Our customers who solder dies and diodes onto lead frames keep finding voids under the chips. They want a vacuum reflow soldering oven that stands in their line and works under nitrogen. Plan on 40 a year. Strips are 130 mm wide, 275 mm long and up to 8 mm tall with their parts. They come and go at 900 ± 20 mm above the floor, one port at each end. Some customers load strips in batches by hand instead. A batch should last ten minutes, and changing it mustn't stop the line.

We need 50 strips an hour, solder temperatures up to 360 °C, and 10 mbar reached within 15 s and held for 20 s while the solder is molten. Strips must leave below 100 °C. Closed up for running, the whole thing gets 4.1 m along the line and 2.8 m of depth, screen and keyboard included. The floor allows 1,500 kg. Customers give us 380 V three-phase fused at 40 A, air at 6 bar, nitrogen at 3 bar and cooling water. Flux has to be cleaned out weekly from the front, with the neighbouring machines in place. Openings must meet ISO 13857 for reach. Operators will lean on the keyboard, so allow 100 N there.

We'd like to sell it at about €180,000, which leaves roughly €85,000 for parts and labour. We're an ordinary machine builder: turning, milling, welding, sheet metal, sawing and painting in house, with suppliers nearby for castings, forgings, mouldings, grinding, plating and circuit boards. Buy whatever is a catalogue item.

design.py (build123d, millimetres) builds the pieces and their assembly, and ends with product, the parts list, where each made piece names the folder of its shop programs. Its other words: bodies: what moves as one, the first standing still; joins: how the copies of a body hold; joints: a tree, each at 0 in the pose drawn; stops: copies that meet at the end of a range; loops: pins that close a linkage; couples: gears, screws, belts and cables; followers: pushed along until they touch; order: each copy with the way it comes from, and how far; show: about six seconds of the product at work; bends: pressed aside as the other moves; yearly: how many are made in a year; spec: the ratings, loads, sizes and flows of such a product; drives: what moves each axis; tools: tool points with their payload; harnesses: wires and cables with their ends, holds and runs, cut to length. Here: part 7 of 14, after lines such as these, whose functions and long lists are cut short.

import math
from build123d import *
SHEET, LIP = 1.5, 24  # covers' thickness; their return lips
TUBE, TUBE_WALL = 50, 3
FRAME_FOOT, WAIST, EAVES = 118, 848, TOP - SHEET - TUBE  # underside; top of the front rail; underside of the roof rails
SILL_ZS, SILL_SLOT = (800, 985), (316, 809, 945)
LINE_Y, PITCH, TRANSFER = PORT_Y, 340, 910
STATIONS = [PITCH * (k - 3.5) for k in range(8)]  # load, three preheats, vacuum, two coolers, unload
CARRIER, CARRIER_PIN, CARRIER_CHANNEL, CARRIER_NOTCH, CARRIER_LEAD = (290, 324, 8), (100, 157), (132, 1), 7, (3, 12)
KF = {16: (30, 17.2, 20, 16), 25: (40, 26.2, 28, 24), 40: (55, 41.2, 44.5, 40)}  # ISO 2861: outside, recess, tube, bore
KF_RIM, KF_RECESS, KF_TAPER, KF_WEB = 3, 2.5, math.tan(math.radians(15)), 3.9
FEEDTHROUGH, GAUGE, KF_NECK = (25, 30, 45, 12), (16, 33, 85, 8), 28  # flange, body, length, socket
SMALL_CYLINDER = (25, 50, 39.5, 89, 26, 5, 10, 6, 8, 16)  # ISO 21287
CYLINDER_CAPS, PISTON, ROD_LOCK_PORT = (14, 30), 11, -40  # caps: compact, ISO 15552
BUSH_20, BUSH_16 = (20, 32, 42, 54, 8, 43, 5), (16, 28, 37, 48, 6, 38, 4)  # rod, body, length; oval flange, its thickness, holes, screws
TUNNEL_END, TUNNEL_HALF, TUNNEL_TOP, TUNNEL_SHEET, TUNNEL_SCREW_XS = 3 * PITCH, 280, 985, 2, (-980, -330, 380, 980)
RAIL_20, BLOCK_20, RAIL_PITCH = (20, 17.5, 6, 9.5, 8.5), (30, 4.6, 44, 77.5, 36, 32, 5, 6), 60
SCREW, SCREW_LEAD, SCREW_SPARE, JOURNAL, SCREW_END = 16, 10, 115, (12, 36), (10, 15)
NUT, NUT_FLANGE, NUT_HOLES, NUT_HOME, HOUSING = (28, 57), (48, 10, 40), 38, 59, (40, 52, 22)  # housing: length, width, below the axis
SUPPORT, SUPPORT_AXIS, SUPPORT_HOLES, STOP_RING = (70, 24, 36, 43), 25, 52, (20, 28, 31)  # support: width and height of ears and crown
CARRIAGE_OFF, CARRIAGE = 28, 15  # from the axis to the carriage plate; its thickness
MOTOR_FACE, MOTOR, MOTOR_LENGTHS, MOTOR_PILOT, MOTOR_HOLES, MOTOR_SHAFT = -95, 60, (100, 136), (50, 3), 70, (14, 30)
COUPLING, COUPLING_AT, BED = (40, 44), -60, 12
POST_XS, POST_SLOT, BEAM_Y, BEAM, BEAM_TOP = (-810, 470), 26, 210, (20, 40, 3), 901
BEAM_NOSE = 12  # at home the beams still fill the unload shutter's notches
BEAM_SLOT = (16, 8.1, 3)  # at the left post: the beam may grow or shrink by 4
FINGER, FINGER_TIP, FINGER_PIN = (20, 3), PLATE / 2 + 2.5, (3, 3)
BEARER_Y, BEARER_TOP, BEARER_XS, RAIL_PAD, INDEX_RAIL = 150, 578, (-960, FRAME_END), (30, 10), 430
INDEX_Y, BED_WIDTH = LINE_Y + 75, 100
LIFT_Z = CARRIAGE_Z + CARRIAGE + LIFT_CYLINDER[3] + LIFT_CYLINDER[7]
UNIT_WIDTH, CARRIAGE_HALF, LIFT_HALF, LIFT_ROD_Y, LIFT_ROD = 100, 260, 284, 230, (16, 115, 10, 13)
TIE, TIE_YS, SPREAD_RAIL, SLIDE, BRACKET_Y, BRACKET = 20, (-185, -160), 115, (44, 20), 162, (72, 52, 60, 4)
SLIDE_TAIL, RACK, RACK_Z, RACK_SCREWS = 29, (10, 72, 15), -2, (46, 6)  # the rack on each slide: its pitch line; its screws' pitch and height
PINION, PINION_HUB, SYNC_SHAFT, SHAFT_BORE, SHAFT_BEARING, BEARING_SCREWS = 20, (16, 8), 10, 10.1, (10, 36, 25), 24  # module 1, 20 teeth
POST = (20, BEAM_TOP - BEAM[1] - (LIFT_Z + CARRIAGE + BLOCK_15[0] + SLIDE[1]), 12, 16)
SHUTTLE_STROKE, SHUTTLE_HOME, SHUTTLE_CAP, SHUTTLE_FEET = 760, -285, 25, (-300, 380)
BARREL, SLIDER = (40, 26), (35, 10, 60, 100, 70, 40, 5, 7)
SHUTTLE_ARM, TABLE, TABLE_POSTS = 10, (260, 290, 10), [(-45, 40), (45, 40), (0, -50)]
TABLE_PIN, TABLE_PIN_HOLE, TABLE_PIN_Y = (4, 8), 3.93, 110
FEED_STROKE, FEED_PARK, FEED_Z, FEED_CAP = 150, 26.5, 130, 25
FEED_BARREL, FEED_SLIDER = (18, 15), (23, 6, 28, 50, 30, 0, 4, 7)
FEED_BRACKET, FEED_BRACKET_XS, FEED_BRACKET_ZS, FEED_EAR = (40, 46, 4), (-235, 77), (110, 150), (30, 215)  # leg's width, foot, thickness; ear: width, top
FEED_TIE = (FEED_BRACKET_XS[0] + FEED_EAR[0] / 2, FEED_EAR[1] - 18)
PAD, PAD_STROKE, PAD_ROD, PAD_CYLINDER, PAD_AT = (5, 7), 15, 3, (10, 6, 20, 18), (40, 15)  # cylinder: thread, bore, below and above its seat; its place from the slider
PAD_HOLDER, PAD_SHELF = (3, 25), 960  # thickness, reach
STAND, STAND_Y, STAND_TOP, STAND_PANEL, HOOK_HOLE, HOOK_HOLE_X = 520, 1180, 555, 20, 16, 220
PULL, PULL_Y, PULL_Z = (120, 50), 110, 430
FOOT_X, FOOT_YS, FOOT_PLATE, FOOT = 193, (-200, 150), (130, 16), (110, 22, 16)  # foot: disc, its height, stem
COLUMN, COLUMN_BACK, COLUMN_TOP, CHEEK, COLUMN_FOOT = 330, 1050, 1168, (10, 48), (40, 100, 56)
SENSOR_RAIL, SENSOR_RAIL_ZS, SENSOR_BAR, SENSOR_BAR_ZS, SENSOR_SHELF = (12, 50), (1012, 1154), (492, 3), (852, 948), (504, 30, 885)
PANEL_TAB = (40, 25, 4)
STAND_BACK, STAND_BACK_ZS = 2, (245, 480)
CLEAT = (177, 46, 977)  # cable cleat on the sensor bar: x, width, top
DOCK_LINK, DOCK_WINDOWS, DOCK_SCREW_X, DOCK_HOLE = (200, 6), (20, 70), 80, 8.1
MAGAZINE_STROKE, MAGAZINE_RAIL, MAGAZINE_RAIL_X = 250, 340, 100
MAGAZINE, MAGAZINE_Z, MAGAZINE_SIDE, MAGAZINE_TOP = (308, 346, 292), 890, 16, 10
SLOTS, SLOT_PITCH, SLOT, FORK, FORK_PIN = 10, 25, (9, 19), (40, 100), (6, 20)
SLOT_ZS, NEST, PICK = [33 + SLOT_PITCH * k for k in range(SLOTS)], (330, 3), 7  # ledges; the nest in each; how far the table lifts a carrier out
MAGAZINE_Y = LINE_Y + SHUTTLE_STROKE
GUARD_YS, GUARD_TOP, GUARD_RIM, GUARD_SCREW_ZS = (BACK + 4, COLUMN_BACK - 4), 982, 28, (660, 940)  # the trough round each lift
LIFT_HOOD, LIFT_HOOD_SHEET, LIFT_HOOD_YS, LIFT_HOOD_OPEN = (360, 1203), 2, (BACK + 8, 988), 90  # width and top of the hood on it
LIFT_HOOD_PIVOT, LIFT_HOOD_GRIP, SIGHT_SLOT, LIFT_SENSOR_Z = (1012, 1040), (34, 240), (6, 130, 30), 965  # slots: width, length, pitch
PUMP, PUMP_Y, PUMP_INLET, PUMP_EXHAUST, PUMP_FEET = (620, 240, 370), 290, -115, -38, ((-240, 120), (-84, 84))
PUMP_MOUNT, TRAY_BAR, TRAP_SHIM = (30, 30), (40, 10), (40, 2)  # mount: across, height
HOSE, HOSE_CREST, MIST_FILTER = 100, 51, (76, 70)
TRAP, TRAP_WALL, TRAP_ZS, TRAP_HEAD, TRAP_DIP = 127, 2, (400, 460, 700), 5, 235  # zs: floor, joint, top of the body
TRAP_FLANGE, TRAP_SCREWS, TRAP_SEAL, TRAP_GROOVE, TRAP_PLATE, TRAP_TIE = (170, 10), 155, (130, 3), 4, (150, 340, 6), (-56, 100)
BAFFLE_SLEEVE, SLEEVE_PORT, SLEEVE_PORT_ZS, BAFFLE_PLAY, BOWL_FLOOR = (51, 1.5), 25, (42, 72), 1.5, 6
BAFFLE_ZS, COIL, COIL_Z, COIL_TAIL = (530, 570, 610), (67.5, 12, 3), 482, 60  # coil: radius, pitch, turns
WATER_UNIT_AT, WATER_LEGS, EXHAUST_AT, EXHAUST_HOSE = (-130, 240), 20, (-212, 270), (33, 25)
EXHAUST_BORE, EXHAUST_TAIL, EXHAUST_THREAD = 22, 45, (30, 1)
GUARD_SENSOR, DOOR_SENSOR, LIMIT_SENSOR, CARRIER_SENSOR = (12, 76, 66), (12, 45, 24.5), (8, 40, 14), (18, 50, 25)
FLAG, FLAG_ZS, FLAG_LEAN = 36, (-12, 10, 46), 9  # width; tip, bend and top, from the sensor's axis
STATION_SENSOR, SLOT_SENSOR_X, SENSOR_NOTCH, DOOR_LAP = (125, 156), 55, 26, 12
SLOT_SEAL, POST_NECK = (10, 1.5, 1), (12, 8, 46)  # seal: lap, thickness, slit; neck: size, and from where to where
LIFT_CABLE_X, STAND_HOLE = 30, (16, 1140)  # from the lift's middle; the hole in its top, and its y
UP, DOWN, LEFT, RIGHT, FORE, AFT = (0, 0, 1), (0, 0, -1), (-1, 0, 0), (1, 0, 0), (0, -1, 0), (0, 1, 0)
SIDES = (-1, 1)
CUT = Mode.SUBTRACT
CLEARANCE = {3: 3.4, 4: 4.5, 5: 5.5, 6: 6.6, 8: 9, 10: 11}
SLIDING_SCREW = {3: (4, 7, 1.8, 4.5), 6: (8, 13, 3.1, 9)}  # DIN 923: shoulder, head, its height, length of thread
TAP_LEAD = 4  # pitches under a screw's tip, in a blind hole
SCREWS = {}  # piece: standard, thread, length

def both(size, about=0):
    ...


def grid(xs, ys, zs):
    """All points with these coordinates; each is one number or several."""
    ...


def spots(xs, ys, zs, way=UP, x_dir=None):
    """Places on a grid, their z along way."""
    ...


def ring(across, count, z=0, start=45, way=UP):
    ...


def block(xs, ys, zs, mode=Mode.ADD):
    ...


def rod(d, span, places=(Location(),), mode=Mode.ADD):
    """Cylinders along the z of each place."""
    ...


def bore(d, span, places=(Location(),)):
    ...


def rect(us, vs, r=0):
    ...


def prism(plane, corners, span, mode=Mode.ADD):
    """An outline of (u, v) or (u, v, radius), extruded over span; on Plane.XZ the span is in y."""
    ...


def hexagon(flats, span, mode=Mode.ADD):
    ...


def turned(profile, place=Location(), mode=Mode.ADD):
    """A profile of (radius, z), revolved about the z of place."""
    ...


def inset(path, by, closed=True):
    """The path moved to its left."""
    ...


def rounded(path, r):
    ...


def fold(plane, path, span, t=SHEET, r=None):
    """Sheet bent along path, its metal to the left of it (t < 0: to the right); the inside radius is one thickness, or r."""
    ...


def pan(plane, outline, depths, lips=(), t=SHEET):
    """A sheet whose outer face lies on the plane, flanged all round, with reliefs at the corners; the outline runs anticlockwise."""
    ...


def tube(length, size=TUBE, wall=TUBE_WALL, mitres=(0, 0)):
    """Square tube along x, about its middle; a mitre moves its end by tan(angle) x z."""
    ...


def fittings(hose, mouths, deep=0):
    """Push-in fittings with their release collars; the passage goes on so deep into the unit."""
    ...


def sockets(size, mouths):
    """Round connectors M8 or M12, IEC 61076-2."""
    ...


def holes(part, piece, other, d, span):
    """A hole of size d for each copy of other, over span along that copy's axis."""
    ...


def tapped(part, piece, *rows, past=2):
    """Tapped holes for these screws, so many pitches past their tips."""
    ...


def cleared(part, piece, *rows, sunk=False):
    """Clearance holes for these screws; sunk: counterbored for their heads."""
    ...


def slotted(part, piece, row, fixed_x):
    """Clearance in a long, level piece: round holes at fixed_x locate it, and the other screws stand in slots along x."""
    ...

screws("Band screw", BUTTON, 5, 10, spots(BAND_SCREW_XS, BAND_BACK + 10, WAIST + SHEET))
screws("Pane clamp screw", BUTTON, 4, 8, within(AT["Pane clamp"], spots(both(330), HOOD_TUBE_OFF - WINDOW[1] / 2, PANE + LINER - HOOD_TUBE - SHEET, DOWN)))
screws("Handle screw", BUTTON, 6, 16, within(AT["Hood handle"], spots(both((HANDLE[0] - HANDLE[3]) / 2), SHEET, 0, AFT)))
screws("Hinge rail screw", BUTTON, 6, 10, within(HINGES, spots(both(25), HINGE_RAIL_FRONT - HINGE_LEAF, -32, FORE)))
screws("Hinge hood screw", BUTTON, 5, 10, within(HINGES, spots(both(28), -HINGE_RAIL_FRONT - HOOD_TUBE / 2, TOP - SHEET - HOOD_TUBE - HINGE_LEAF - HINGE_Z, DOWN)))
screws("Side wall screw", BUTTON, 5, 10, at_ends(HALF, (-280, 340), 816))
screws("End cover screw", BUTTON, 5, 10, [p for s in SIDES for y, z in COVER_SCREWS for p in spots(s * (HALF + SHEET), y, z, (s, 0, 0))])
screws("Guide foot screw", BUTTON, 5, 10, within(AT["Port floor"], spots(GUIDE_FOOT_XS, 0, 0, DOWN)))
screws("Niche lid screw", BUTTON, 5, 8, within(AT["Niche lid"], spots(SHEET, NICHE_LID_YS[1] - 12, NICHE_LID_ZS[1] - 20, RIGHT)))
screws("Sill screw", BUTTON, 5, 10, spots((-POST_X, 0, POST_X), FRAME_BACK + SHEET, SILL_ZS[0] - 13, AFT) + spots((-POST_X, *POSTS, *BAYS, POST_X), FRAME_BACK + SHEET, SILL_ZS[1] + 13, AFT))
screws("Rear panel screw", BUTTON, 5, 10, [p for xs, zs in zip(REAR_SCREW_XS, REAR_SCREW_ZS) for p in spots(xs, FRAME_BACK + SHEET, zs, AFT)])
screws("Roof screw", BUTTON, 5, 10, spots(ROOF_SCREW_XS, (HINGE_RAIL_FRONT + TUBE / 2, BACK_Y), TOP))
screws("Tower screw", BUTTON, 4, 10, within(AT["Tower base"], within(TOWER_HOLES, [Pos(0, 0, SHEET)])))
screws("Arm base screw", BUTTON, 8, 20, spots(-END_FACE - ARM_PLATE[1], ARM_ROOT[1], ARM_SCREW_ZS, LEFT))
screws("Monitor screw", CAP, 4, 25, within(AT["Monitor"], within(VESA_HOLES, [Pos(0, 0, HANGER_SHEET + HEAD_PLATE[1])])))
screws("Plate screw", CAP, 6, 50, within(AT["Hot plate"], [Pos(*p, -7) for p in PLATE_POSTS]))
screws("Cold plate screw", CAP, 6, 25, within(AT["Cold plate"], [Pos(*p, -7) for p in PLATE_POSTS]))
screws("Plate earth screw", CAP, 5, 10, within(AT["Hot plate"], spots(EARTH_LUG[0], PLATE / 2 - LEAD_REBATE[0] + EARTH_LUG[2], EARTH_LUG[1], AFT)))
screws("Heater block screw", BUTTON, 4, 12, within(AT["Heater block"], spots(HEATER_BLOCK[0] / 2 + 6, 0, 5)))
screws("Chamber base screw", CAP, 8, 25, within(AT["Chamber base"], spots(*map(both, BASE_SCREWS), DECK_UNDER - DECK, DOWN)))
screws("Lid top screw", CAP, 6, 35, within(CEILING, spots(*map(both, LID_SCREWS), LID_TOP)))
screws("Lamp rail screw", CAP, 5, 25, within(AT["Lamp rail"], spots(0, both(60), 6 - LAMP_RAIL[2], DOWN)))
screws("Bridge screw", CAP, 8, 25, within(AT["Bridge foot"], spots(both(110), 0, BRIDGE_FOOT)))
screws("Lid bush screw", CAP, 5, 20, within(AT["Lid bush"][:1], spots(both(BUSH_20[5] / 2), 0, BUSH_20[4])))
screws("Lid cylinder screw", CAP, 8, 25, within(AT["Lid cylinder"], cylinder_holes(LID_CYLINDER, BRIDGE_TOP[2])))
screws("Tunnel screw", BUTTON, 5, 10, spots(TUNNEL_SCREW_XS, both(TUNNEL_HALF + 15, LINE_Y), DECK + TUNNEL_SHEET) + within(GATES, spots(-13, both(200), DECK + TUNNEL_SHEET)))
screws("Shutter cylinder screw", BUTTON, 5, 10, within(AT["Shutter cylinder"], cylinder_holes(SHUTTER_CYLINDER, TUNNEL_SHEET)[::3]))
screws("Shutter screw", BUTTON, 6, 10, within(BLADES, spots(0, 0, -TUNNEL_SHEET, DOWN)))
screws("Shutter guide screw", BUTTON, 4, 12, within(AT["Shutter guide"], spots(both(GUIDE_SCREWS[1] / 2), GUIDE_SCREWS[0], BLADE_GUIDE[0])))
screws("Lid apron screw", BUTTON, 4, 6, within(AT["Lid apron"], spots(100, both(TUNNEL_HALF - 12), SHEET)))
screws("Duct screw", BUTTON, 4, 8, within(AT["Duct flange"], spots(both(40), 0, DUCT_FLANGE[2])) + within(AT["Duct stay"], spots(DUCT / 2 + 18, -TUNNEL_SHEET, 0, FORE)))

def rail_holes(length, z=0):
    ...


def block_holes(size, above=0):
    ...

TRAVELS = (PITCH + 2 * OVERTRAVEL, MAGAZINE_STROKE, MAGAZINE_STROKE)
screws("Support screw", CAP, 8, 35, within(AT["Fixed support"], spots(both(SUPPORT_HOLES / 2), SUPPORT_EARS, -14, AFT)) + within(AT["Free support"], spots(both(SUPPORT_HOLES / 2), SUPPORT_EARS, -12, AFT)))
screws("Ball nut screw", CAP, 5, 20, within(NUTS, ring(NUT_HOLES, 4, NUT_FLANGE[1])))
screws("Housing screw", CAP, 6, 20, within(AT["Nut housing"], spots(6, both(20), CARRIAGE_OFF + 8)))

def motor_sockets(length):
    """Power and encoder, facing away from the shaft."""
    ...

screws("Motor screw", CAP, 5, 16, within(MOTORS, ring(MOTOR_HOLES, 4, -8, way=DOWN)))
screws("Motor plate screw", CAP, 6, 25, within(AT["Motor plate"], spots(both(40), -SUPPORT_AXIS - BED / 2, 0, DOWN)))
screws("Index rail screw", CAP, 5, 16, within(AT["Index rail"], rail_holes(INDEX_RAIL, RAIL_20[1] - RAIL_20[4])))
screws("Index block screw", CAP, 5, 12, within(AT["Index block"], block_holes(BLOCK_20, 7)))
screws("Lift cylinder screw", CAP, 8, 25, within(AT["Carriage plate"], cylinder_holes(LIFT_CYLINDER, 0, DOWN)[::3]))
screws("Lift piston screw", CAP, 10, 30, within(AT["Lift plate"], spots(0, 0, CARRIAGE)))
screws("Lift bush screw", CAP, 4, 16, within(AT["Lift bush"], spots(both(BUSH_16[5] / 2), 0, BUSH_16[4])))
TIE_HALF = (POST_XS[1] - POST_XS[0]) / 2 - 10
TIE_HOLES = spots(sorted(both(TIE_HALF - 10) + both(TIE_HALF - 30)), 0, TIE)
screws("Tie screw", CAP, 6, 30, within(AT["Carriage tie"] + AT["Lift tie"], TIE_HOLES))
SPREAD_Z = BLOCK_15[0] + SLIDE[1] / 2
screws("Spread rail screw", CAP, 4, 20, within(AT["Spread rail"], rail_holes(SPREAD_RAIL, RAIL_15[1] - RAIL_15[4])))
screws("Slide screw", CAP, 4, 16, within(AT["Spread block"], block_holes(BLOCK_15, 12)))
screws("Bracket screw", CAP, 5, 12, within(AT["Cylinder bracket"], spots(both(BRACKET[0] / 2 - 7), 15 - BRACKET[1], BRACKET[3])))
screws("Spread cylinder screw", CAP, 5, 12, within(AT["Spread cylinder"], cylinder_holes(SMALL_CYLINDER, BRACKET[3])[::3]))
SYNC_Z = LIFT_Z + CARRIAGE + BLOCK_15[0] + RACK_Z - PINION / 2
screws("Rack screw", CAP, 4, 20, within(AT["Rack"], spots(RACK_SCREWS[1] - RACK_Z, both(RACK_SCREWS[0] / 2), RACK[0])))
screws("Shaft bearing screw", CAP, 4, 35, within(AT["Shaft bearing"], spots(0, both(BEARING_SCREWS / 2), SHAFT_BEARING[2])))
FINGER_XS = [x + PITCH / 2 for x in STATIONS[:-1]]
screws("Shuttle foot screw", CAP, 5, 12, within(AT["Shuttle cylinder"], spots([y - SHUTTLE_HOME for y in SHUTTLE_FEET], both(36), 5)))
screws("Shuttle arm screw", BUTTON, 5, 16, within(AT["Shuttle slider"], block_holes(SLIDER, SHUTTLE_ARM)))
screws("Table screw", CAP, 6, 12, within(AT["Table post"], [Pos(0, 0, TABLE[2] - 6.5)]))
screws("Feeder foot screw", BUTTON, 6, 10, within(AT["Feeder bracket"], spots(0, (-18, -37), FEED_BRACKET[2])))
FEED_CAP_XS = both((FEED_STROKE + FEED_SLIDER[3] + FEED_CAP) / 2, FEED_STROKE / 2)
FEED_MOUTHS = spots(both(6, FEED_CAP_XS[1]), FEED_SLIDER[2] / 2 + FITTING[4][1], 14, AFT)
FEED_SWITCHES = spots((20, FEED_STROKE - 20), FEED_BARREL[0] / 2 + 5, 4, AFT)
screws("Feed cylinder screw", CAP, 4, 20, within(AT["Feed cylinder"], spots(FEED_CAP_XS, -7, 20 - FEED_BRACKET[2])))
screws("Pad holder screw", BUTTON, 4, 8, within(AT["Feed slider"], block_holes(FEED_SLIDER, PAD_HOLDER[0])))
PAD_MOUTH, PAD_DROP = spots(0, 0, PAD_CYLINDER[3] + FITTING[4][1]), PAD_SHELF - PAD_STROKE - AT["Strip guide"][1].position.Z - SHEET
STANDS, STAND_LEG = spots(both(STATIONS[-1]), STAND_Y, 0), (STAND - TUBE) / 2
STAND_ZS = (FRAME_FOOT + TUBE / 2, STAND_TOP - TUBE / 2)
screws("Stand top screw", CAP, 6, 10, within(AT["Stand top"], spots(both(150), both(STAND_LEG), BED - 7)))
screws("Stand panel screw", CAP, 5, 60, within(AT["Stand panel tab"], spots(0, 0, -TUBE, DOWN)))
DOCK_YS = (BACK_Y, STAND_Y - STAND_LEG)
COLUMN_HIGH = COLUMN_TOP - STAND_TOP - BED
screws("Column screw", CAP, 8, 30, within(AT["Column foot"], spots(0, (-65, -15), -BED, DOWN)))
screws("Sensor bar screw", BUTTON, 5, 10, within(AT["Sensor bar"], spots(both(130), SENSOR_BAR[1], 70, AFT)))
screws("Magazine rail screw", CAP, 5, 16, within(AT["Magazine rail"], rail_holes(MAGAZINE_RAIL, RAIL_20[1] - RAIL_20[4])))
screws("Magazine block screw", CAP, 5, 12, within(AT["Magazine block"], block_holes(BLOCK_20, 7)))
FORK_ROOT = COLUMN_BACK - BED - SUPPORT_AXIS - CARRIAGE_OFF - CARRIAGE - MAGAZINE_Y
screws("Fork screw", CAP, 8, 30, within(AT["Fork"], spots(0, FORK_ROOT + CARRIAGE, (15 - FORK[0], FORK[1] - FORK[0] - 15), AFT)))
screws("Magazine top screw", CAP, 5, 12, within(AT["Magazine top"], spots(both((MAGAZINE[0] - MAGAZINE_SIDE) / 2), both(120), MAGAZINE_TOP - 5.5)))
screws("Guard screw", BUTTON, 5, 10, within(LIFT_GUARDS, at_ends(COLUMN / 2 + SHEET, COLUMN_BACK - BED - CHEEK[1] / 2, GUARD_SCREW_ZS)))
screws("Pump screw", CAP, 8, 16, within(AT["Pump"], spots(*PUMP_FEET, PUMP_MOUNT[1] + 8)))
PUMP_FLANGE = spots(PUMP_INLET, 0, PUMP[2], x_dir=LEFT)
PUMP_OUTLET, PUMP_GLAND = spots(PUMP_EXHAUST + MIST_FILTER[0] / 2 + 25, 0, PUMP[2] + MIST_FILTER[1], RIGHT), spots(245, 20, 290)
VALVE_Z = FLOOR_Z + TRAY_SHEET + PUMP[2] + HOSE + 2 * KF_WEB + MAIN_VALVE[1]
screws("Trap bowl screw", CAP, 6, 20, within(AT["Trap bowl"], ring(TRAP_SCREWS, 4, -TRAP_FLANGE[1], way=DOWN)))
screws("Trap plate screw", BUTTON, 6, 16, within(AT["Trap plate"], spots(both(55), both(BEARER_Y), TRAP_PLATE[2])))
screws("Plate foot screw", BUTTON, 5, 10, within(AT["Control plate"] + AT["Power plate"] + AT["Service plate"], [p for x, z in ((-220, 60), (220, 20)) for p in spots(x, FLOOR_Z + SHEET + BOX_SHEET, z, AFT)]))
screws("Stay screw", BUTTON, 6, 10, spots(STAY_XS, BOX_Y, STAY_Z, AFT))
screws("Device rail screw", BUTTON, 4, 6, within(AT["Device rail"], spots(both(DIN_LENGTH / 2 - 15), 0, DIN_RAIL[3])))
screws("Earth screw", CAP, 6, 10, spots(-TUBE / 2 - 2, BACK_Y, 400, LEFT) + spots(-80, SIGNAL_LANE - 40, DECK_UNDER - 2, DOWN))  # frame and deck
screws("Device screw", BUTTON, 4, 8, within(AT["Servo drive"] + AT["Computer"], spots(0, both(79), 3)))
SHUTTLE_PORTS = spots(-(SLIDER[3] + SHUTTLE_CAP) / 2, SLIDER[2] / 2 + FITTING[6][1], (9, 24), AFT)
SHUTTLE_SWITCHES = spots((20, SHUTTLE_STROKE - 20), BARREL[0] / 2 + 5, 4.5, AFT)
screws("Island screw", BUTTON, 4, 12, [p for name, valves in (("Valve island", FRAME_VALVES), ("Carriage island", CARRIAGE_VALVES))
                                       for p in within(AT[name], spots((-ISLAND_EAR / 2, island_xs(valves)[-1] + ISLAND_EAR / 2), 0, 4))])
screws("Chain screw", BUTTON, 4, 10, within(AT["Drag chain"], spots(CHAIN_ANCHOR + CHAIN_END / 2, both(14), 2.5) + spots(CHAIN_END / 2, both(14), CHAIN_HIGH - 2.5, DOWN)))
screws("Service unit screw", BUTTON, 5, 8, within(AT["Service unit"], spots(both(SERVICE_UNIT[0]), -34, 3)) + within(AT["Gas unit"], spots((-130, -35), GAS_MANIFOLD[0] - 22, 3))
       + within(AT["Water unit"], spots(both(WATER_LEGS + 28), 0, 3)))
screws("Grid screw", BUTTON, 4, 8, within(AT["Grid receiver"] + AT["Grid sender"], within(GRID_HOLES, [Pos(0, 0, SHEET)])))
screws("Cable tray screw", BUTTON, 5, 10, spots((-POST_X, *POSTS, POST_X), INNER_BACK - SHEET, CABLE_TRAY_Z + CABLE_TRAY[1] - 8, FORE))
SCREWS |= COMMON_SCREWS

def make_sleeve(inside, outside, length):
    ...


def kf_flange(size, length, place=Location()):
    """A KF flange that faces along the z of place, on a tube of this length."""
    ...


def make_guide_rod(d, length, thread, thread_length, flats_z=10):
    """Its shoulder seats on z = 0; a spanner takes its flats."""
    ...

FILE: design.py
# ---- Rails and ball screw axes
def rail_section(wide, high, play=0):
    half = [(wide / 2, 0), (wide / 2, 0.4 * high), (0.37 * wide, 0.52 * high), (0.37 * wide, 0.64 * high), (wide / 2, 0.76 * high), (wide / 2, high)]
    return inset([(s * y, z) for s in SIDES for y, z in half[::s]], -play)


def make_rail(size, length):
    wide, high, hole, head, sink = size
    with BuildPart() as part:
        prism(Plane.YZ, rail_section(wide, high), both(length / 2))
        bore(hole, (0, high), rail_holes(length))
        bore(head, (high - sink, high), rail_holes(length))
    return part.part


def make_block(rail, size):
    top, gap, wide, long, _, _, thread, deep = size
    with BuildPart() as part:
        prism(Plane.YZ, rect(both(wide / 2), (gap, top), 1), both(long / 2))
        prism(Plane.YZ, rail_section(*rail[:2], 0.04), both(long), CUT)
        bore(thread, (-deep, 0), block_holes(size))
    return part.part


def make_ball_screw(length):
    with BuildPart() as part:
        rod(SCREW, (0, length))
        rod(JOURNAL[0], (-JOURNAL[1], 0))
        rod(SCREW_END[0], (-JOURNAL[1] - SCREW_END[1], length + SCREW_END[1]))
    return part.part


def make_ball_nut():
    across, thick, flats = NUT_FLANGE
    with BuildPart() as part:
        rod(across, (0, thick))
        block(both(across), both(flats / 2), (0, thick), Mode.INTERSECT)
        rod(NUT[0] - 0.04, (thick - NUT[1], 0))
        bore(SCREW + 0.1, both(NUT[1]))
        bore(CLEARANCE[5], (0, thick), ring(NUT_HOLES, 4))
    return part.part


def make_nut_housing():
    long, wide, under = HOUSING
    with BuildPart() as part:
        block(both(long / 2), both(wide / 2), (-under, CARRIAGE_OFF))
        bore(NUT[0], both(long), spots(0, 0, 0, RIGHT))
        tapped(part, "Nut housing", "Ball nut screw", "Housing screw")
    return part.part


def make_support(name, length, race):
    """The screw's shoulder lies on z = 0; its foot looks to -y."""
    with BuildPart() as part:
        for wide, high in (SUPPORT[:2], SUPPORT[2:]):
            block(both(wide / 2), (-SUPPORT_AXIS, high - SUPPORT_AXIS), (-length - 2, -2))
        bore(19.1, (-length - 2, 0))
        bore(24.06, (-race - 0.03, -4.97))
        cleared(part, name, "Support screw")
    return part.part


def make_support_bearing(d, length, race):
    with BuildPart() as part:
        rod(19, (-length, 0))
        rod(24, (-race, -5))
        bore(d, (-length, 0))
    return part.part


def make_coupling():
    across, half = COUPLING[0], COUPLING[1] / 2
    with BuildPart() as part:
        rod(across - 6, both(half))
        for s, shaft in zip(SIDES, (MOTOR_SHAFT[0], SCREW_END[0])):
            rod(across, (s * 9, s * half))
            bore(shaft, (0, s * half))
    return part.part


def make_motor(length):
    with BuildPart() as part:
        prism(Plane.XY, rect(both(MOTOR / 2), both(MOTOR / 2), 4), (-length, 0))
        rod(MOTOR_PILOT[0] - 0.04, (0, MOTOR_PILOT[1]))
        block(both(21), (-MOTOR / 2 - 21, 0), (6 - length, 40 - length))
        sockets(12, motor_sockets(length))
        bore(15, (-length, -8), ring(MOTOR_HOLES + 4, 4))
        bore(CLEARANCE[5], (-8, 0), ring(MOTOR_HOLES, 4))
        bore(MOTOR_SHAFT[0] + 0.06, (-80, MOTOR_PILOT[1]))
        bore(30.5, (-65.03, -14.97))
    return part.part


def make_motor_shaft():
    with BuildPart() as part:
        rod(MOTOR_SHAFT[0], (-78, MOTOR_SHAFT[1]))
        rod(30, (-65, -15))
    return part.part


# ---- Walking beam
def make_bearer():
    with BuildPart() as part:
        tube(BEARER_XS[1] - BEARER_XS[0])
        tapped(part, "Bearer", "Trap plate screw")
    return part.part


def make_rail_pad():
    with BuildPart() as part:
        block(both(INDEX_RAIL / 2), both(RAIL_PAD[0] / 2), (-RAIL_PAD[1], 0))
        tapped(part, "Rail pad", "Index rail screw")
    return part.part


def make_screw_bed():
    with BuildPart() as part:
        block((MOTOR_FACE + BED, TRAVELS[0] + SCREW_SPARE + 32), both(BED_WIDTH / 2), (-SUPPORT_AXIS - BED, -SUPPORT_AXIS))
        tapped(part, "Screw bed", "Support screw", "Motor plate screw")
        holes(part, "Screw bed", "Limit sensor", LIMIT_SENSOR[0], (-LIMIT_SENSOR[1], 0))  # M8 x 1
    return part.part


def make_motor_plate():
    with BuildPart() as part:
        prism(Plane.XY, rect(both(BED_WIDTH / 2 - 1), both(SUPPORT_AXIS + BED), 3), (0, BED))
        bore(MOTOR_PILOT[0], (0, BED))
        tapped(part, "Motor plate", "Motor screw")
        cleared(part, "Motor plate", "Motor plate screw")
    return part.part


def make_carriage_plate():
    with BuildPart() as part:
        prism(Plane.XY, rect(both(UNIT_WIDTH / 2), both(CARRIAGE_HALF), 6), (0, CARRIAGE))
        holes(part, "Carriage plate", "Lift bush", BUSH_16[1], (-CARRIAGE, 0))
        cleared(part, "Carriage plate", "Index block screw", "Housing screw", sunk=True)
        cleared(part, "Carriage plate", "Lift cylinder screw")
        tapped(part, "Carriage plate", "Lift bush screw", "Tie screw", "Island screw", "Chain screw")
    return part.part


def make_lift_plate():
    with BuildPart() as part:
        prism(Plane.XY, rect(both(UNIT_WIDTH / 2), both(LIFT_HALF), 6), (0, CARRIAGE))
        holes(part, "Lift plate", "Lift rod", LIFT_ROD[2], (-CARRIAGE, 0))
        cleared(part, "Lift plate", "Lift piston screw")
        tapped(part, "Lift plate", "Tie screw", "Spread rail screw", "Bracket screw", "Shaft bearing screw")
    return part.part


def make_tie():
    with BuildPart() as part:
        block(both(TIE_HALF), both(TIE / 2), (0, TIE))
        bore(CLEARANCE[6], (-TIE, 0), TIE_HOLES)
    return part.part


def make_cylinder_bracket():
    wide, foot, high, thick = BRACKET
    with BuildPart() as part:
        fold(Plane.YZ, [(-foot, 0), (0, 0), (0, high)], both(wide / 2), thick)
        bore(14, (-thick, 0), spots(0, 0, SPREAD_Z, AFT))
        cleared(part, "Cylinder bracket", "Bracket screw", "Spread cylinder screw")
    return part.part


def make_slide():
    """The cylinder's rod screws into its nose; either side takes the rack."""
    half, nose = SLIDE[0] / 2, BRACKET_Y - BRACKET[3] + SMALL_CYLINDER[7] - BEAM_Y
    side = [(8, nose, 0), (8, -SLIDE_TAIL, 6), (half, -SLIDE_TAIL, 3), (half, SLIDE_TAIL, 3)]
    with BuildPart() as part:
        prism(Plane.XY, [(s * x, y, r) for s in SIDES for x, y, r in side[::s]], (0, SLIDE[1]))
        bore(POST[2], (0, SLIDE[1]))
        bore(8, (-19, 0), spots(0, nose, SLIDE[1] / 2, FORE))  # M8
        cleared(part, "Slide", "Slide screw", sunk=True)
        tapped(part, "Slide", "Rack screw", past=TAP_LEAD)
    return part.part


def make_rack():
    """Drawn to its pitch line."""
    wide, long, high = RACK
    with BuildPart() as part:
        block((0.05, high - 1), both(long / 2), (0, wide))
        cleared(part, "Rack", "Rack screw")
    return part.part


def make_pinion():
    """Drawn to its pitch circle; its hub is drilled on the shaft, with the beam set parallel to the plates."""
    with BuildPart() as part:
        rod(PINION, (0, RACK[0]))
        rod(PINION_HUB[0], (0, RACK[0] + PINION_HUB[1]))
        bore(SYNC_SHAFT + 0.02, (0, RACK[0] + PINION_HUB[1]))
        holes(part, "Pinion", "Pinion pin", 3, (0, PINION_HUB[0]))
    return part.part


def make_sync_shaft():
    with BuildPart() as part:
        rod(SYNC_SHAFT, both((POST_XS[1] - POST_XS[0] - SLIDE[0]) / 2), spots(0, 0, 0, RIGHT))
        holes(part, "Sync shaft", "Pinion pin", 3, (0, PINION_HUB[0]))
    return part.part


def make_shaft_bearing():
    thick, wide, high = SHAFT_BEARING
    with BuildPart() as part:
        block(both(thick / 2), both(wide / 2), (0, high))
        bore(SHAFT_BORE, both(thick / 2), spots(0, 0, SYNC_Z - LIFT_Z - CARRIAGE, RIGHT))
        cleared(part, "Shaft bearing", "Shaft bearing screw")
    return part.part


def make_beam_post():
    """It is necked where it runs between the lips of the slot's seal, lifted or not."""
    r, neck, low, high = POST[0] / 2, POST_NECK[0] / 2, *POST_NECK[1:]
    with BuildPart() as part:
        add(make_guide_rod(*POST, flats_z=high + 24))
        turned([(r, low), (neck, low), (neck, high), (r, high)], mode=CUT)
        bore(6, (POST[1] - 14, POST[1]))  # M6
    return part.part


def make_beam():
    """Pinned at the post by the chamber, it slides on the other as it grows; a driver reaches the screws through its upper wall."""
    wide, high, wall = BEAM
    span = (STATIONS[0] - CARRIER_PIN[0] - FINGER[0] / 2, TUNNEL_END + BEAM_NOSE)
    with BuildPart() as part:
        prism(Plane.YZ, rect(both(wide / 2), (-high, 0), wall), span)
        block(span, both(wide / 2 - wall), (wall - high, -wall), CUT)
        bore(BEAM_SLOT[1], (-high, wall - high), [Pos(POST_XS[1], 0)])
        prism(Plane.XY, rect(both(BEAM_SLOT[0] / 2, POST_XS[0]), both(BEAM_SLOT[1] / 2), BEAM_SLOT[2]), (-high, wall - high), CUT)
        holes(part, "Beam", "Beam screw", 13.5, (wall, high))
    return part.part


def make_finger_plate():
    """A comb that is stitch-welded to the beam, with two fingers for each station."""
    tip, back = FINGER_TIP - BEAM_Y, BEAM[0] / 2
    comb = [(x + s * FINGER[0] / 2, y, r) for station in FINGER_XS for x in both(CARRIER_PIN[0], station) for s in SIDES for y, r in [(tip, 3), (-back - 2, 8)][::s]]
    with BuildPart() as part:
        prism(Plane.XY, [(comb[0][0], back, 3), *comb[1:-1], (comb[-1][0], back, 3)], (0, FINGER[1]))
        holes(part, "Finger plate", "Finger pin", FINGER_PIN[0], (-FINGER_PIN[1], 0))
        holes(part, "Finger plate", "Beam screw", 13.5, (0, BEAM[1] + FINGER[1]))
    return part.part


# ---- Shuttles
def make_shuttle_cylinder():
    """Along x from the slider's home."""
    start, end = -SLIDER[3] / 2, SHUTTLE_STROKE + SLIDER[3] / 2
    with BuildPart() as part:
        prism(Plane.YZ, rail_section(*BARREL), (start, end))
        for span in ((start - SHUTTLE_CAP, start), (end, end + SHUTTLE_CAP)):
            block(span, both(SLIDER[2] / 2), (0, SLIDER[0] - 2))
        for y in SHUTTLE_FEET:
            block(both(10, y - SHUTTLE_HOME), both(43), (0, 5))
        slotted(part, "Shuttle cylinder", "Shuttle foot screw", SHUTTLE_FEET[0] - SHUTTLE_HOME)  # it is ordered with a slotted rear foot
        fittings(6, SHUTTLE_PORTS, 10)
        for lead in SHUTTLE_SWITCHES:
            block(both(12, lead.position.X), (BARREL[0] / 2, lead.position.Y), both(3, lead.position.Z))
    return part.part


def make_shuttle_arm():
    side = [(SLIDER[2] / 2, SHUTTLE_HOME - LINE_Y - SLIDER[3] / 2), (SLIDER[2] / 2, -60), (60, 20), (60, 55)]
    with BuildPart() as part:
        prism(Plane.XY, [(s * x, y, 6) for s in SIDES for x, y in side[::s]], (0, SHUTTLE_ARM))
        bore(6, (0, SHUTTLE_ARM), [Pos(*p) for p in TABLE_POSTS])  # M6
        cleared(part, "Shuttle arm", "Shuttle arm screw")
    return part.part


def make_shuttle_table():
    with BuildPart() as part:
        prism(Plane.XY, rect(both(TABLE[0] / 2), both(TABLE[1] / 2), 8), (0, TABLE[2]))
        cleared(part, "Shuttle table", "Table screw", sunk=True)
        holes(part, "Shuttle table", "Table pin", TABLE_PIN_HOLE, (-TABLE[2], 0))
    return part.part


# ---- Strip feeders
def make_feeder_bracket():
    """It stands on the end rail, and reaches in over the end station above the work; the hoses are held on its ear."""
    (wide, foot, t), (near, far), (low, high), (ear, top) = FEED_BRACKET, FEED_BRACKET_XS, FEED_BRACKET_ZS, FEED_EAR
    head = [(wide / 2, low), (far, low), (far, high), (near + ear, high), (near + ear, top), (near, top), (near, low), (-wide / 2, low)]
    with BuildPart() as part:
        fold(Plane.YZ, [(-foot, 0), (0, 0), (0, low / 2)], both(wide / 2), t)
        prism(Plane.XZ, [(-wide / 2, low / 2), (wide / 2, low / 2), *rounded(head, 6)], (-t, 0))
        bore(5.5, (-t, 0), spots(FEED_TIE[0], 0, both(9, FEED_TIE[1]), AFT))  # for a cable tie
        cleared(part, "Feeder bracket", "Feeder foot screw")
        tapped(part, "Feeder bracket", "Feed cylinder screw")
    return part.part


def make_feed_cylinder():
    with BuildPart() as part:
        prism(Plane.YZ, rail_section(*FEED_BARREL), FEED_CAP_XS)
        for x in FEED_CAP_XS:
            block(both(FEED_CAP / 2, x), both(FEED_SLIDER[2] / 2), (0, FEED_SLIDER[0] - 2))
        cleared(part, "Feed cylinder", "Feed cylinder screw", sunk=True)
        fittings(4, FEED_MOUTHS, 8)
        for lead in FEED_SWITCHES:
            block(both(12, lead.position.X), (FEED_BARREL[0] / 2, lead.position.Y), both(1.5, lead.position.Z))
    return part.part


def make_pad_holder():
    t, reach = PAD_HOLDER
    with BuildPart() as part:
        fold(Plane.YZ, [(0, WAIST + FEED_Z + FEED_SLIDER[2] / 2 - PAD_SHELF), (0, -t), (reach, -t)], (-FEED_SLIDER[3] / 2, PAD_AT[0] + 10), t)
        cleared(part, "Pad holder", "Pad holder screw")
        bore(PAD_CYLINDER[0], (-t, 0), [Pos(*PAD_AT)])  # M10 x 1
    return part.part


def make_pad_cylinder():
    thread, across, below, above = PAD_CYLINDER
    with BuildPart() as part:
        rod(thread, (-below, above))
        hexagon(13, (0, 5))
        bore(across, (-PAD_STROKE, across))
        bore(PAD_ROD + 0.1, (-below, 0))
        fittings(4, PAD_MOUTH, above)
    return part.part


def make_pad_piston():
    with BuildPart() as part:
        rod(PAD_CYLINDER[1] - 0.1, (0, PAD_CYLINDER[1]))
        rod(PAD_ROD, (-PAD_DROP, 0))
        rod(PAD[0], (-PAD_DROP, PAD[1] - PAD_DROP))  # rubber cap
    return part.part


# ---- Magazine lifts
def make_stand_lower_rail():
    with BuildPart() as part:
        tube(STAND)
        holes(part, "Stand lower rail", "Dock screw", 6, (-TUBE_WALL, 0))  # M6
    return part.part


def make_stand_upper_rail():
    with BuildPart() as part:
        tube(STAND)
        tapped(part, "Stand upper rail", "Stand top screw")
    return part.part


def make_stand_side_rail():
    with BuildPart() as part:
        tube(STAND - 2 * TUBE)
    return part.part


def make_stand_leg():
    with BuildPart() as part:
        tube(STAND_TOP - FRAME_FOOT - 2 * TUBE)
        cleared(part, "Stand leg", "Stand panel screw")
    return part.part


def make_stand_back():
    """It braces the rear legs."""
    with BuildPart() as part:
        prism(Plane.XZ, rect(both(STAND_LEG), STAND_BACK_ZS, 4), (0, STAND_BACK))
    return part.part


def make_foot_plate():
    with BuildPart() as part:
        prism(Plane.XY, rect(both(STAND / 2 + STAND_PANEL - 4), (-FOOT_PLATE[0], 0), 4), (-FOOT_PLATE[1], 0))
        prism(Plane.XY, rect(both(DOCK_LINK[0] / 2 + 10), (-45, 20), 8), (-FOOT_PLATE[1], 0), CUT)  # for the dock link
        holes(part, "Foot plate", "Levelling foot", FOOT[2], (0, FRAME_FOOT))  # M16
    return part.part


def make_levelling_foot():
    r, high, stem = FOOT[0] / 2, *FOOT[1:]
    with BuildPart() as part:
        turned([(0, 0), (r, 0), (r, high - 4), (r - 4, high), (18, high + 12), (13, high + 20), (0, high + 20)])
        rod(stem, (high, FRAME_FOOT + 15))
        hexagon(24, (FRAME_FOOT - FOOT_PLATE[1] - 13, FRAME_FOOT - FOOT_PLATE[1]))
    return part.part

def make_stand_top():
    with BuildPart() as part:
        prism(Plane.XY, rect(both(STAND / 2 + STAND_PANEL), both(STAND / 2), 3), (0, BED))
        holes(part, "Stand top", "Magazine motor", MOTOR_PILOT[0], (0, BED))
        cleared(part, "Stand top", "Stand top screw", sunk=True)
        cleared(part, "Stand top", "Column screw")
        holes(part, "Stand top", "Motor screw", SCREWS["Motor screw"][1], (-2 * BED, 0))  # tapped through
        bore(STAND_HOLE[0], (0, BED), spots(LIFT_CABLE_X, STAND_HOLE[1] - STAND_Y, 0))
        bore(HOOK_HOLE, (0, BED), spots(both(HOOK_HOLE_X), 0, 0))  # it hangs by these for coating
    return part.part


def make_stand_panel():
    with BuildPart() as part:
        pan(Plane.XY, rect(both((STAND_TOP - FRAME_FOOT) / 2 - 1), both(STAND / 2)), [STAND_PANEL] * 4)
        for y in both(PULL_Y):
            block(both(PULL[1] / 2 - 5, PULL_Z - sum(STAND_ZS) / 2), both(PULL[0] / 2 - 5, y), (-SHEET, 0), CUT)
    return part.part


def make_stand_panel_tab():
    with BuildPart() as part:
        block(both(PANEL_TAB[0] / 2), both(PANEL_TAB[1] / 2), (0, PANEL_TAB[2]))
        tapped(part, "Stand panel tab", "Stand panel screw")
    return part.part


def barbs(half, wide):
    """Two ramps that spring out behind a sheet whose face lies on z = 0."""
    for s in SIDES:
        prism(Plane.YZ, [(s * (half - 1), -SHEET), (s * (half + 0.6), -SHEET), (s * (half - 1), -SHEET - 8)], both(wide / 2))


def make_recessed_pull():
    long, high = PULL[0] / 2, PULL[1] / 2
    with BuildPart() as part:
        prism(Plane.XY, rect(both(long), both(high), 4), (0, 2))
        block(both(long - 5.1), both(high - 5.1), (-17, 0))
        barbs(high - 5, 40)
        prism(Plane.XY, rect(both(long - 7), both(high - 7), 3), (-15, 2), CUT)
    return part.part


def make_dock_link():
    """Two fitted screws at each end fix the lift's place and heading; its cables are tied to the middle bar."""
    (wide, thick), reach = DOCK_LINK, (DOCK_YS[1] - DOCK_YS[0]) / 2
    with BuildPart() as part:
        prism(Plane.XY, rect(both(wide / 2), both(reach + 15), 4), (-thick, 0))
        for s in SIDES:
            prism(Plane.XY, rect([s * x for x in DOCK_WINDOWS], both(reach - 60), 12), (-thick, 0), CUT)
        holes(part, "Dock link", "Dock screw", DOCK_HOLE, (0, thick))
    return part.part


def make_column_plate():
    with BuildPart() as part:
        block(both(COLUMN / 2), (-BED, 0), (0, COLUMN_HIGH))
        bore(30, (-BED, 0), spots(0, 0, COLUMN_HIGH - 45, AFT))  # for a sling
        tapped(part, "Column plate", "Support screw", "Sensor bar screw")
        holes(part, "Column plate", "Limit sensor", LIMIT_SENSOR[0], (-LIMIT_SENSOR[1], 0))  # M8 x 1
        holes(part, "Column plate", "Carrier sensor", CARRIER_SENSOR[0], (-CARRIER_SENSOR[1], 0))  # M18 x 1
    return part.part


def make_column_cheek():
    with BuildPart() as part:
        block(both(CHEEK[0] / 2), (-CHEEK[1], 0), (0, COLUMN_HIGH))
        tapped(part, "Column cheek", "Guard screw")
    return part.part


def make_column_foot():
    with BuildPart() as part:
        block(both(COLUMN_FOOT[0] / 2), (-COLUMN_FOOT[1], 0), (0, COLUMN_FOOT[2]))
        tapped(part, "Column foot", "Column screw", past=TAP_LEAD)
    return part.part


def make_column_pad():
    with BuildPart() as part:
        block(both(MAGAZINE_RAIL / 2), both(RAIL_PAD[0] / 2), (BLOCK_20[0] - CARRIAGE_OFF - SUPPORT_AXIS, 0))
        tapped(part, "Column pad", "Magazine rail screw")
    return part.part


def make_sensor_rail():
    with BuildPart() as part:
        block(both(SENSOR_RAIL[0] / 2), (-SENSOR_RAIL[1], 0), (0, SENSOR_RAIL_ZS[1] - SENSOR_RAIL_ZS[0]))
        holes(part, "Sensor rail", "Lift hood pivot", 6, (-SENSOR_RAIL[0], 0))  # M6
    return part.part


def make_sensor_bar():
    half, high = SENSOR_BAR[0] / 2, SENSOR_BAR_ZS[1] - SENSOR_BAR_ZS[0]
    side = [(COLUMN / 2, 0), (half - 20, 20), (half - 20, high - 35), (half, high - 35), (half, high)]
    at, wide, top = CLEAT[0], CLEAT[1] / 2, CLEAT[2] - SENSOR_BAR_ZS[0]
    side += [(at + s * x, z) for s in (1, -1) for x, z in [(7, high), (7, top - 8), (wide, top - 8), (wide, top)][::s]]
    with BuildPart() as part:
        prism(Plane.XZ, [(s * x, z, 3) for s in SIDES for x, z in side[::s]], (0, SENSOR_BAR[1]))
        cleared(part, "Sensor bar", "Sensor bar screw")
        holes(part, "Sensor bar", "Carrier sensor", CARRIER_SENSOR[0] + 1, (-CARRIER_SENSOR[1], 0))
    return part.part


def make_sensor_shelf():
    with BuildPart() as part:
        block(both(SENSOR_SHELF[0] / 2), (0, SENSOR_SHELF[1]), (-SENSOR_BAR[1], 0))
    return part.part


def make_fork_plate():
    """The sensor sees the three lowest slots through a notch in its upper edge."""
    outline = rect(both(MAGAZINE[0] / 2), (-FORK[0] - 5, FORK[1]), 4)
    (left, right), floor = both(SENSOR_NOTCH / 2, SLOT_SENSOR_X), SLOT_ZS[0] + (CARRIER[2] - SENSOR_NOTCH) / 2
    notch = [(right, FORK[1], 4), (right, floor, 10), (left, floor, 10), (left, FORK[1], 4)]
    with BuildPart() as part:
        prism(Plane.XZ, outline[:3] + notch + outline[3:], (0, CARRIAGE))
        cleared(part, "Fork plate", "Magazine block screw", "Housing screw", sunk=True)
        cleared(part, "Fork plate", "Fork screw")
    return part.part


def make_fork():
    tip, heel, top = -MAGAZINE[1] / 2, MAGAZINE[1] / 2 + 8, FORK[1] - FORK[0]
    with BuildPart() as part:
        prism(Plane.YZ, [(tip, -20, 4), (0, -FORK[0]), (FORK_ROOT, -FORK[0]), (FORK_ROOT, top), (heel + 30, top, 6), (heel, 0, 6), (tip, 0)], both(MAGAZINE_SIDE / 2))
        holes(part, "Fork", "Fork pin", FORK_PIN[0] - 0.02, (0, FORK_PIN[1]))
        tapped(part, "Fork", "Fork screw", past=TAP_LEAD)
    return part.part


def make_magazine_side():
    """Each ledge has a lip at both ends: the carrier settles between their ramps, and stays there when the magazine is carried."""
    long, lip = NEST
    half = [(long / 2, 0, 6.5), (long / 2 + lip, lip, 0), (MAGAZINE[1], lip, 0), (MAGAZINE[1], SLOT[1], 0)]
    with BuildPart() as part:
        block((-MAGAZINE_SIDE, 0), both(MAGAZINE[1] / 2), (0, MAGAZINE[2]))
        for ledge in SLOT_ZS:
            prism(Plane.YZ, [(s * y, ledge + z, r) for s in SIDES for y, z, r in half[::s]], (-MAGAZINE_SIDE, SLOT[0] - MAGAZINE_SIDE), CUT)
        holes(part, "Magazine side", "Fork pin", FORK_PIN[0] + 0.2, (0, FORK_PIN[1] + 2))
        tapped(part, "Magazine side", "Magazine top screw", past=TAP_LEAD)
    return part.part


def make_magazine_top():
    """A hand carries it by the bar between its two windows."""
    with BuildPart() as part:
        block(both(MAGAZINE[0] / 2), both(MAGAZINE[1] / 2), (0, MAGAZINE_TOP))
        for s in SIDES:
            prism(Plane.XY, rect(both(100), (s * 15, s * 115), 15), (0, MAGAZINE_TOP), CUT)
        cleared(part, "Magazine top", "Magazine top screw", sunk=True)
    return part.part


def guard_wall(part, name, s, floor=()):
    """A side of the trough, with the rim that the hood lies on; it is notched over the column's foot."""
    half, low, step = COLUMN / 2, STAND_TOP + BED, COLUMN_BACK - COLUMN_FOOT[1] - 2
    path = [(half + GUARD_RIM, GUARD_TOP), (half, GUARD_TOP), (half, low + SHEET), *[(x, low + SHEET) for x in floor]]
    fold(Plane.XZ, [(s * x, z) for x, z in path], GUARD_YS, s * SHEET)
    block(both(COLUMN), (step, COLUMN_BACK), (low, low + COLUMN_FOOT[2] + 4), CUT)
    cleared(part, name, "Guard screw")


def make_guard_trough():
    """Side, floor and front of the guard; above its front the sill closes it, round the shuttle's slot."""
    half, front, low = COLUMN / 2, GUARD_YS[0], STAND_TOP + BED
    with BuildPart() as part:
        guard_wall(part, "Guard trough", -1, [-half - SHEET])
        block(both(COLUMN), (front, front + 3 * SHEET), (low, low + 3 * SHEET), CUT)
        fold(Plane.YZ, [(front, SILL_SLOT[1] - 3), (front, low), (front + LIP, low)], (4 * SHEET - half, half))
    return part.part


def make_guard_side():
    with BuildPart() as part:
        guard_wall(part, "Guard side", 1)
    return part.part


def make_lift_hood():
    """Its front carries the interlock's flag, on either side. Swung up past centre, it rests with its heels on the trough's rims."""
    half, top, t, (front, back), (y, z), (grip, long) = LIFT_HOOD[0] / 2, LIFT_HOOD[1], LIFT_HOOD_SHEET, LIFT_HOOD_YS, LIFT_HOOD_PIVOT, LIFT_HOOD_GRIP
    edge, hem, heel = front + 2.5 * t, GUARD_TOP + 2.5 * t, y + z - GUARD_TOP
    with BuildPart() as part:
        fold(Plane.XZ, [(s * x, z) for s in SIDES for x, z in [(half + grip, GUARD_TOP + t), (half, GUARD_TOP + t), (half, top)][::-s]], (edge, edge + long), -t)
        fold(Plane.XZ, [(-half, hem), (-half, top), (half, top), (half, hem)], (edge + long, back), -t)
        for s in SIDES:
            prism(Plane.YZ, [(back, hem), (heel, hem, z - hem), (heel, z + 30, 3), (back, z + 30)], (s * half, s * (half - t)))
        fold(Plane.YZ, [(front + LIP, top), (front, top), (front, LIFT_SENSOR_Z + FLAG_ZS[1] + 2)], both(half - 2.5 * t), t)
        for s in SIDES:
            block((s * (COLUMN / 2 - 3), s * half), (front, front + t), (0, hem), CUT)
        fold(Plane.YZ, [(back - LIP, top), (back + 3 * t, top), (back + 3 * t, COLUMN_TOP + 10), (COLUMN_BACK, COLUMN_TOP + 10)], both(COLUMN / 2), -t)
        with Locations(*grid(0, [MAGAZINE_Y + k * SIGHT_SLOT[2] for k in range(-3, 4)], (top + hem) / 2)):
            Box(2 * half, *SIGHT_SLOT[:2], mode=CUT)
        bore(SLIDING_SCREW[6][0] + 0.2, both(half), spots(0, y, z, RIGHT))
    return part.part


def make_hood_flag():
    """The interlock's steel target, bonded so that it can't be taken off to cheat; its tip leans with the hood's swing, so that the gap stays the same."""
    tip, bend, top = FLAG_ZS
    with BuildPart() as part:
        fold(Plane.YZ, [(0, top), (0, bend), ((bend - tip) * math.tan(math.radians(FLAG_LEAN)), tip)], both(FLAG / 2), -SHEET)
    return part.part


# ---- Vacuum line
def make_centring_ring(size):
    _, recess, _, clear = KF[size]
    with BuildPart() as part:
        rod(recess - 0.2, both(4))
        rod(recess + 10, both(KF_WEB / 2))
        bore(clear - 1, both(4))
    return part.part


def make_kf_clamp(size, side):
    """One of its two hinged halves; the one toward -y has the wing nut."""
    r, rim = KF[size][0] / 2, KF_RIM + KF_WEB / 2
    half = [(0, 8), (r - 4, 8), (r - 4, rim + 4 * KF_TAPER), (r + 1, rim - KF_TAPER)]
    with BuildPart() as part:
        rod(2 * r + 15, both(8))
        block((-r - 15, r + 21), both(9), both(8))  # hinge and lugs
        rod(11, (0, 17), spots(r + 15, 0, 0, FORE))
        block(both(1.5, r + 15), (-23, -13), both(13))
        turned([(u, s * z) for s in SIDES for u, z in half[::-s]], mode=CUT)
        split(bisect_by=Plane((0, 0, 0), RIGHT, (0, side, 0)))
    return part.part


def make_pump():
    """Drawn from the tray, at its height on the mounts; it comes out rearward between the posts."""
    (long, wide, high), foot = PUMP, PUMP_MOUNT[1]
    with BuildPart() as part:
        for x in PUMP_FEET[0]:
            block(both(20, x), both(wide / 2 - 15), (foot, foot + 8))
            block(both(20, x), both(55), (foot + 8, 90))
        prism(Plane.YZ, rect(both(75), (45, high - 45), 18), (-long / 2, 10))  # oil box
        prism(Plane.YZ, rect(both(wide / 2), (45, 280), 30), (10, 95))
        rod(150, (95, 145), spots(0, 0, 140, RIGHT))
        rod(180, (145, long / 2), spots(0, 0, 140, RIGHT))  # motor
        block((180, 270), both(45), (200, 270))
        kf_flange(40, 45, *PUMP_FLANGE)
        rod(KF[40][2], (high - 45, high + 20), [Pos(PUMP_EXHAUST, 0, 0)])
        rod(MIST_FILTER[0], (0, MIST_FILTER[1]), [Pos(PUMP_EXHAUST, 0, high + 20)])
        rod(EXHAUST_HOSE[1], (-30, 0), PUMP_OUTLET)
        rod(20, (-20, 0), PUMP_GLAND)
        bore(8, (-20, 0), PUMP_GLAND)
        bore(EXHAUST_BORE, (-50, 0), PUMP_OUTLET)
        bore(KF[40][3], (-90, 0), PUMP_FLANGE)
        cleared(part, "Pump", "Pump screw")
    return part.part


def make_pump_mount():
    across, high = PUMP_MOUNT
    with BuildPart() as part:
        rod(across, (0, high))
        rod(8, (-12, 0))
        bore(8, (high - 10, high))
    return part.part


def make_flanged_unit(size, across, length, socket=None):
    with BuildPart() as part:
        rod(across, (-length, -KF_NECK))
        chamfer(part.edges().filter_by(GeomType.CIRCLE).sort_by(Axis.Z)[0], 2)
        kf_flange(size, KF_NECK)
        if socket:
            sockets(socket, spots(0, 0, -length - 4, DOWN))
    return part.part


def make_bellows():
    with BuildPart() as part:
        for end in spots(0, 0, 0) + spots(0, 0, -HOSE, DOWN):
            kf_flange(40, HOSE / 2, end)
        rod(HOSE_CREST, both(1.5), spots(0, 0, [6 * k - HOSE / 2 for k in range(-4, 5)]))
        bore(KF[40][3], (-HOSE, 0))
    return part.part


def make_angle_valve(size, reach, body, high, stroke, pilots, gas=None):
    """Its seat looks to -z; its side port is a flange toward +x, or a fitting for gas."""
    clear, ports = KF[size][3], spots(0, 0, -reach, DOWN) + spots(reach, 0, 0, RIGHT) * (not gas)
    with BuildPart() as part:
        prism(Plane.XY, rect(both(body / 2), both(body / 2), 4), (-body / 2, high - reach))
        for port in ports:
            kf_flange(size, reach - body / 2, port)
        bore(clear, (-reach, 0), ports)
        bore(clear + 12, both(clear / 2 + 4))
        bore(clear / 4 + 0.1, (0, 2 * clear))
        bore(clear + 0.1, (2 * clear, 2 * clear + PISTON + stroke))
        fittings(4, pilots, (body - clear) / 2 + 4)
        if gas:
            fittings(6, gas, body / 2)
    return part.part


def make_valve_plate(size):
    """Drawn shut."""
    clear = KF[size][3]
    with BuildPart() as part:
        rod(clear + 8, (-clear / 2 - 4, -clear / 2))
        rod(clear / 4, (-clear / 2, 2 * clear))
        rod(clear, (2 * clear, 2 * clear + PISTON))
    return part.part


def make_trap_body():
    """Gas goes down the inlet, leaves its flux in the bowl and on the baffles, and rises to the outlet."""
    span = (TRAP_FLANGE[1], TRAP_ZS[2] - TRAP_ZS[1])
    with BuildPart() as part:
        rod(TRAP, span)
        bore(TRAP - 2 * TRAP_WALL, span)
        bore(KF[40][2], (0, TRAP), spots(0, 0, VALVE_Z - TRAP_ZS[1], AFT))
    return part.part


def make_trap_baffle():
    with BuildPart() as part:
        add(make_sleeve(BAFFLE_SLEEVE[0] + 0.1, TRAP - 2 * (TRAP_WALL + BAFFLE_PLAY), SHEET))
        block(both(TRAP), (-TRAP, -36), (0, SHEET), CUT)
    return part.part


def make_baffle_sleeve():
    """It carries the baffles and stands in the bowl, loose round the inlet; it comes out with the bowl for cleaning."""
    across, wall = BAFFLE_SLEEVE
    with BuildPart() as part:
        add(make_sleeve(across - 2 * wall, across, BAFFLE_ZS[-1] + 6 - TRAP_ZS[0] - BOWL_FLOOR))
        for z, way in zip(SLEEVE_PORT_ZS, (RIGHT, AFT)):
            bore(SLEEVE_PORT, both(across), spots(0, 0, z, way))
    return part.part


def make_trap_flange():
    with BuildPart() as part:
        add(make_sleeve(TRAP - 2 * TRAP_WALL, *TRAP_FLANGE))
        tapped(part, "Trap flange", "Trap bowl screw")
    return part.part


def make_trap_bowl():
    r, deep, rim, groove = TRAP / 2 - TRAP_WALL, TRAP_ZS[0] - TRAP_ZS[1], TRAP_FLANGE[0] / 2, TRAP_SEAL[0] / 2
    with BuildPart() as part:
        turned([(0, deep), (r + 4, deep), (r + 4, -TRAP_FLANGE[1]), (rim, -TRAP_FLANGE[1]), (rim, 0), (r, 0), (r, deep + BOWL_FLOOR), (0, deep + BOWL_FLOOR)])
        turned([p[:2] for p in rect((groove, groove + TRAP_GROOVE), (-0.8 * TRAP_SEAL[1], 0))], mode=CUT)
        cleared(part, "Trap bowl", "Trap bowl screw")
    return part.part


def make_trap_seal():
    with BuildPart() as part:
        Torus(sum(TRAP_SEAL) / 2, TRAP_SEAL[1] / 2)
    return part.part
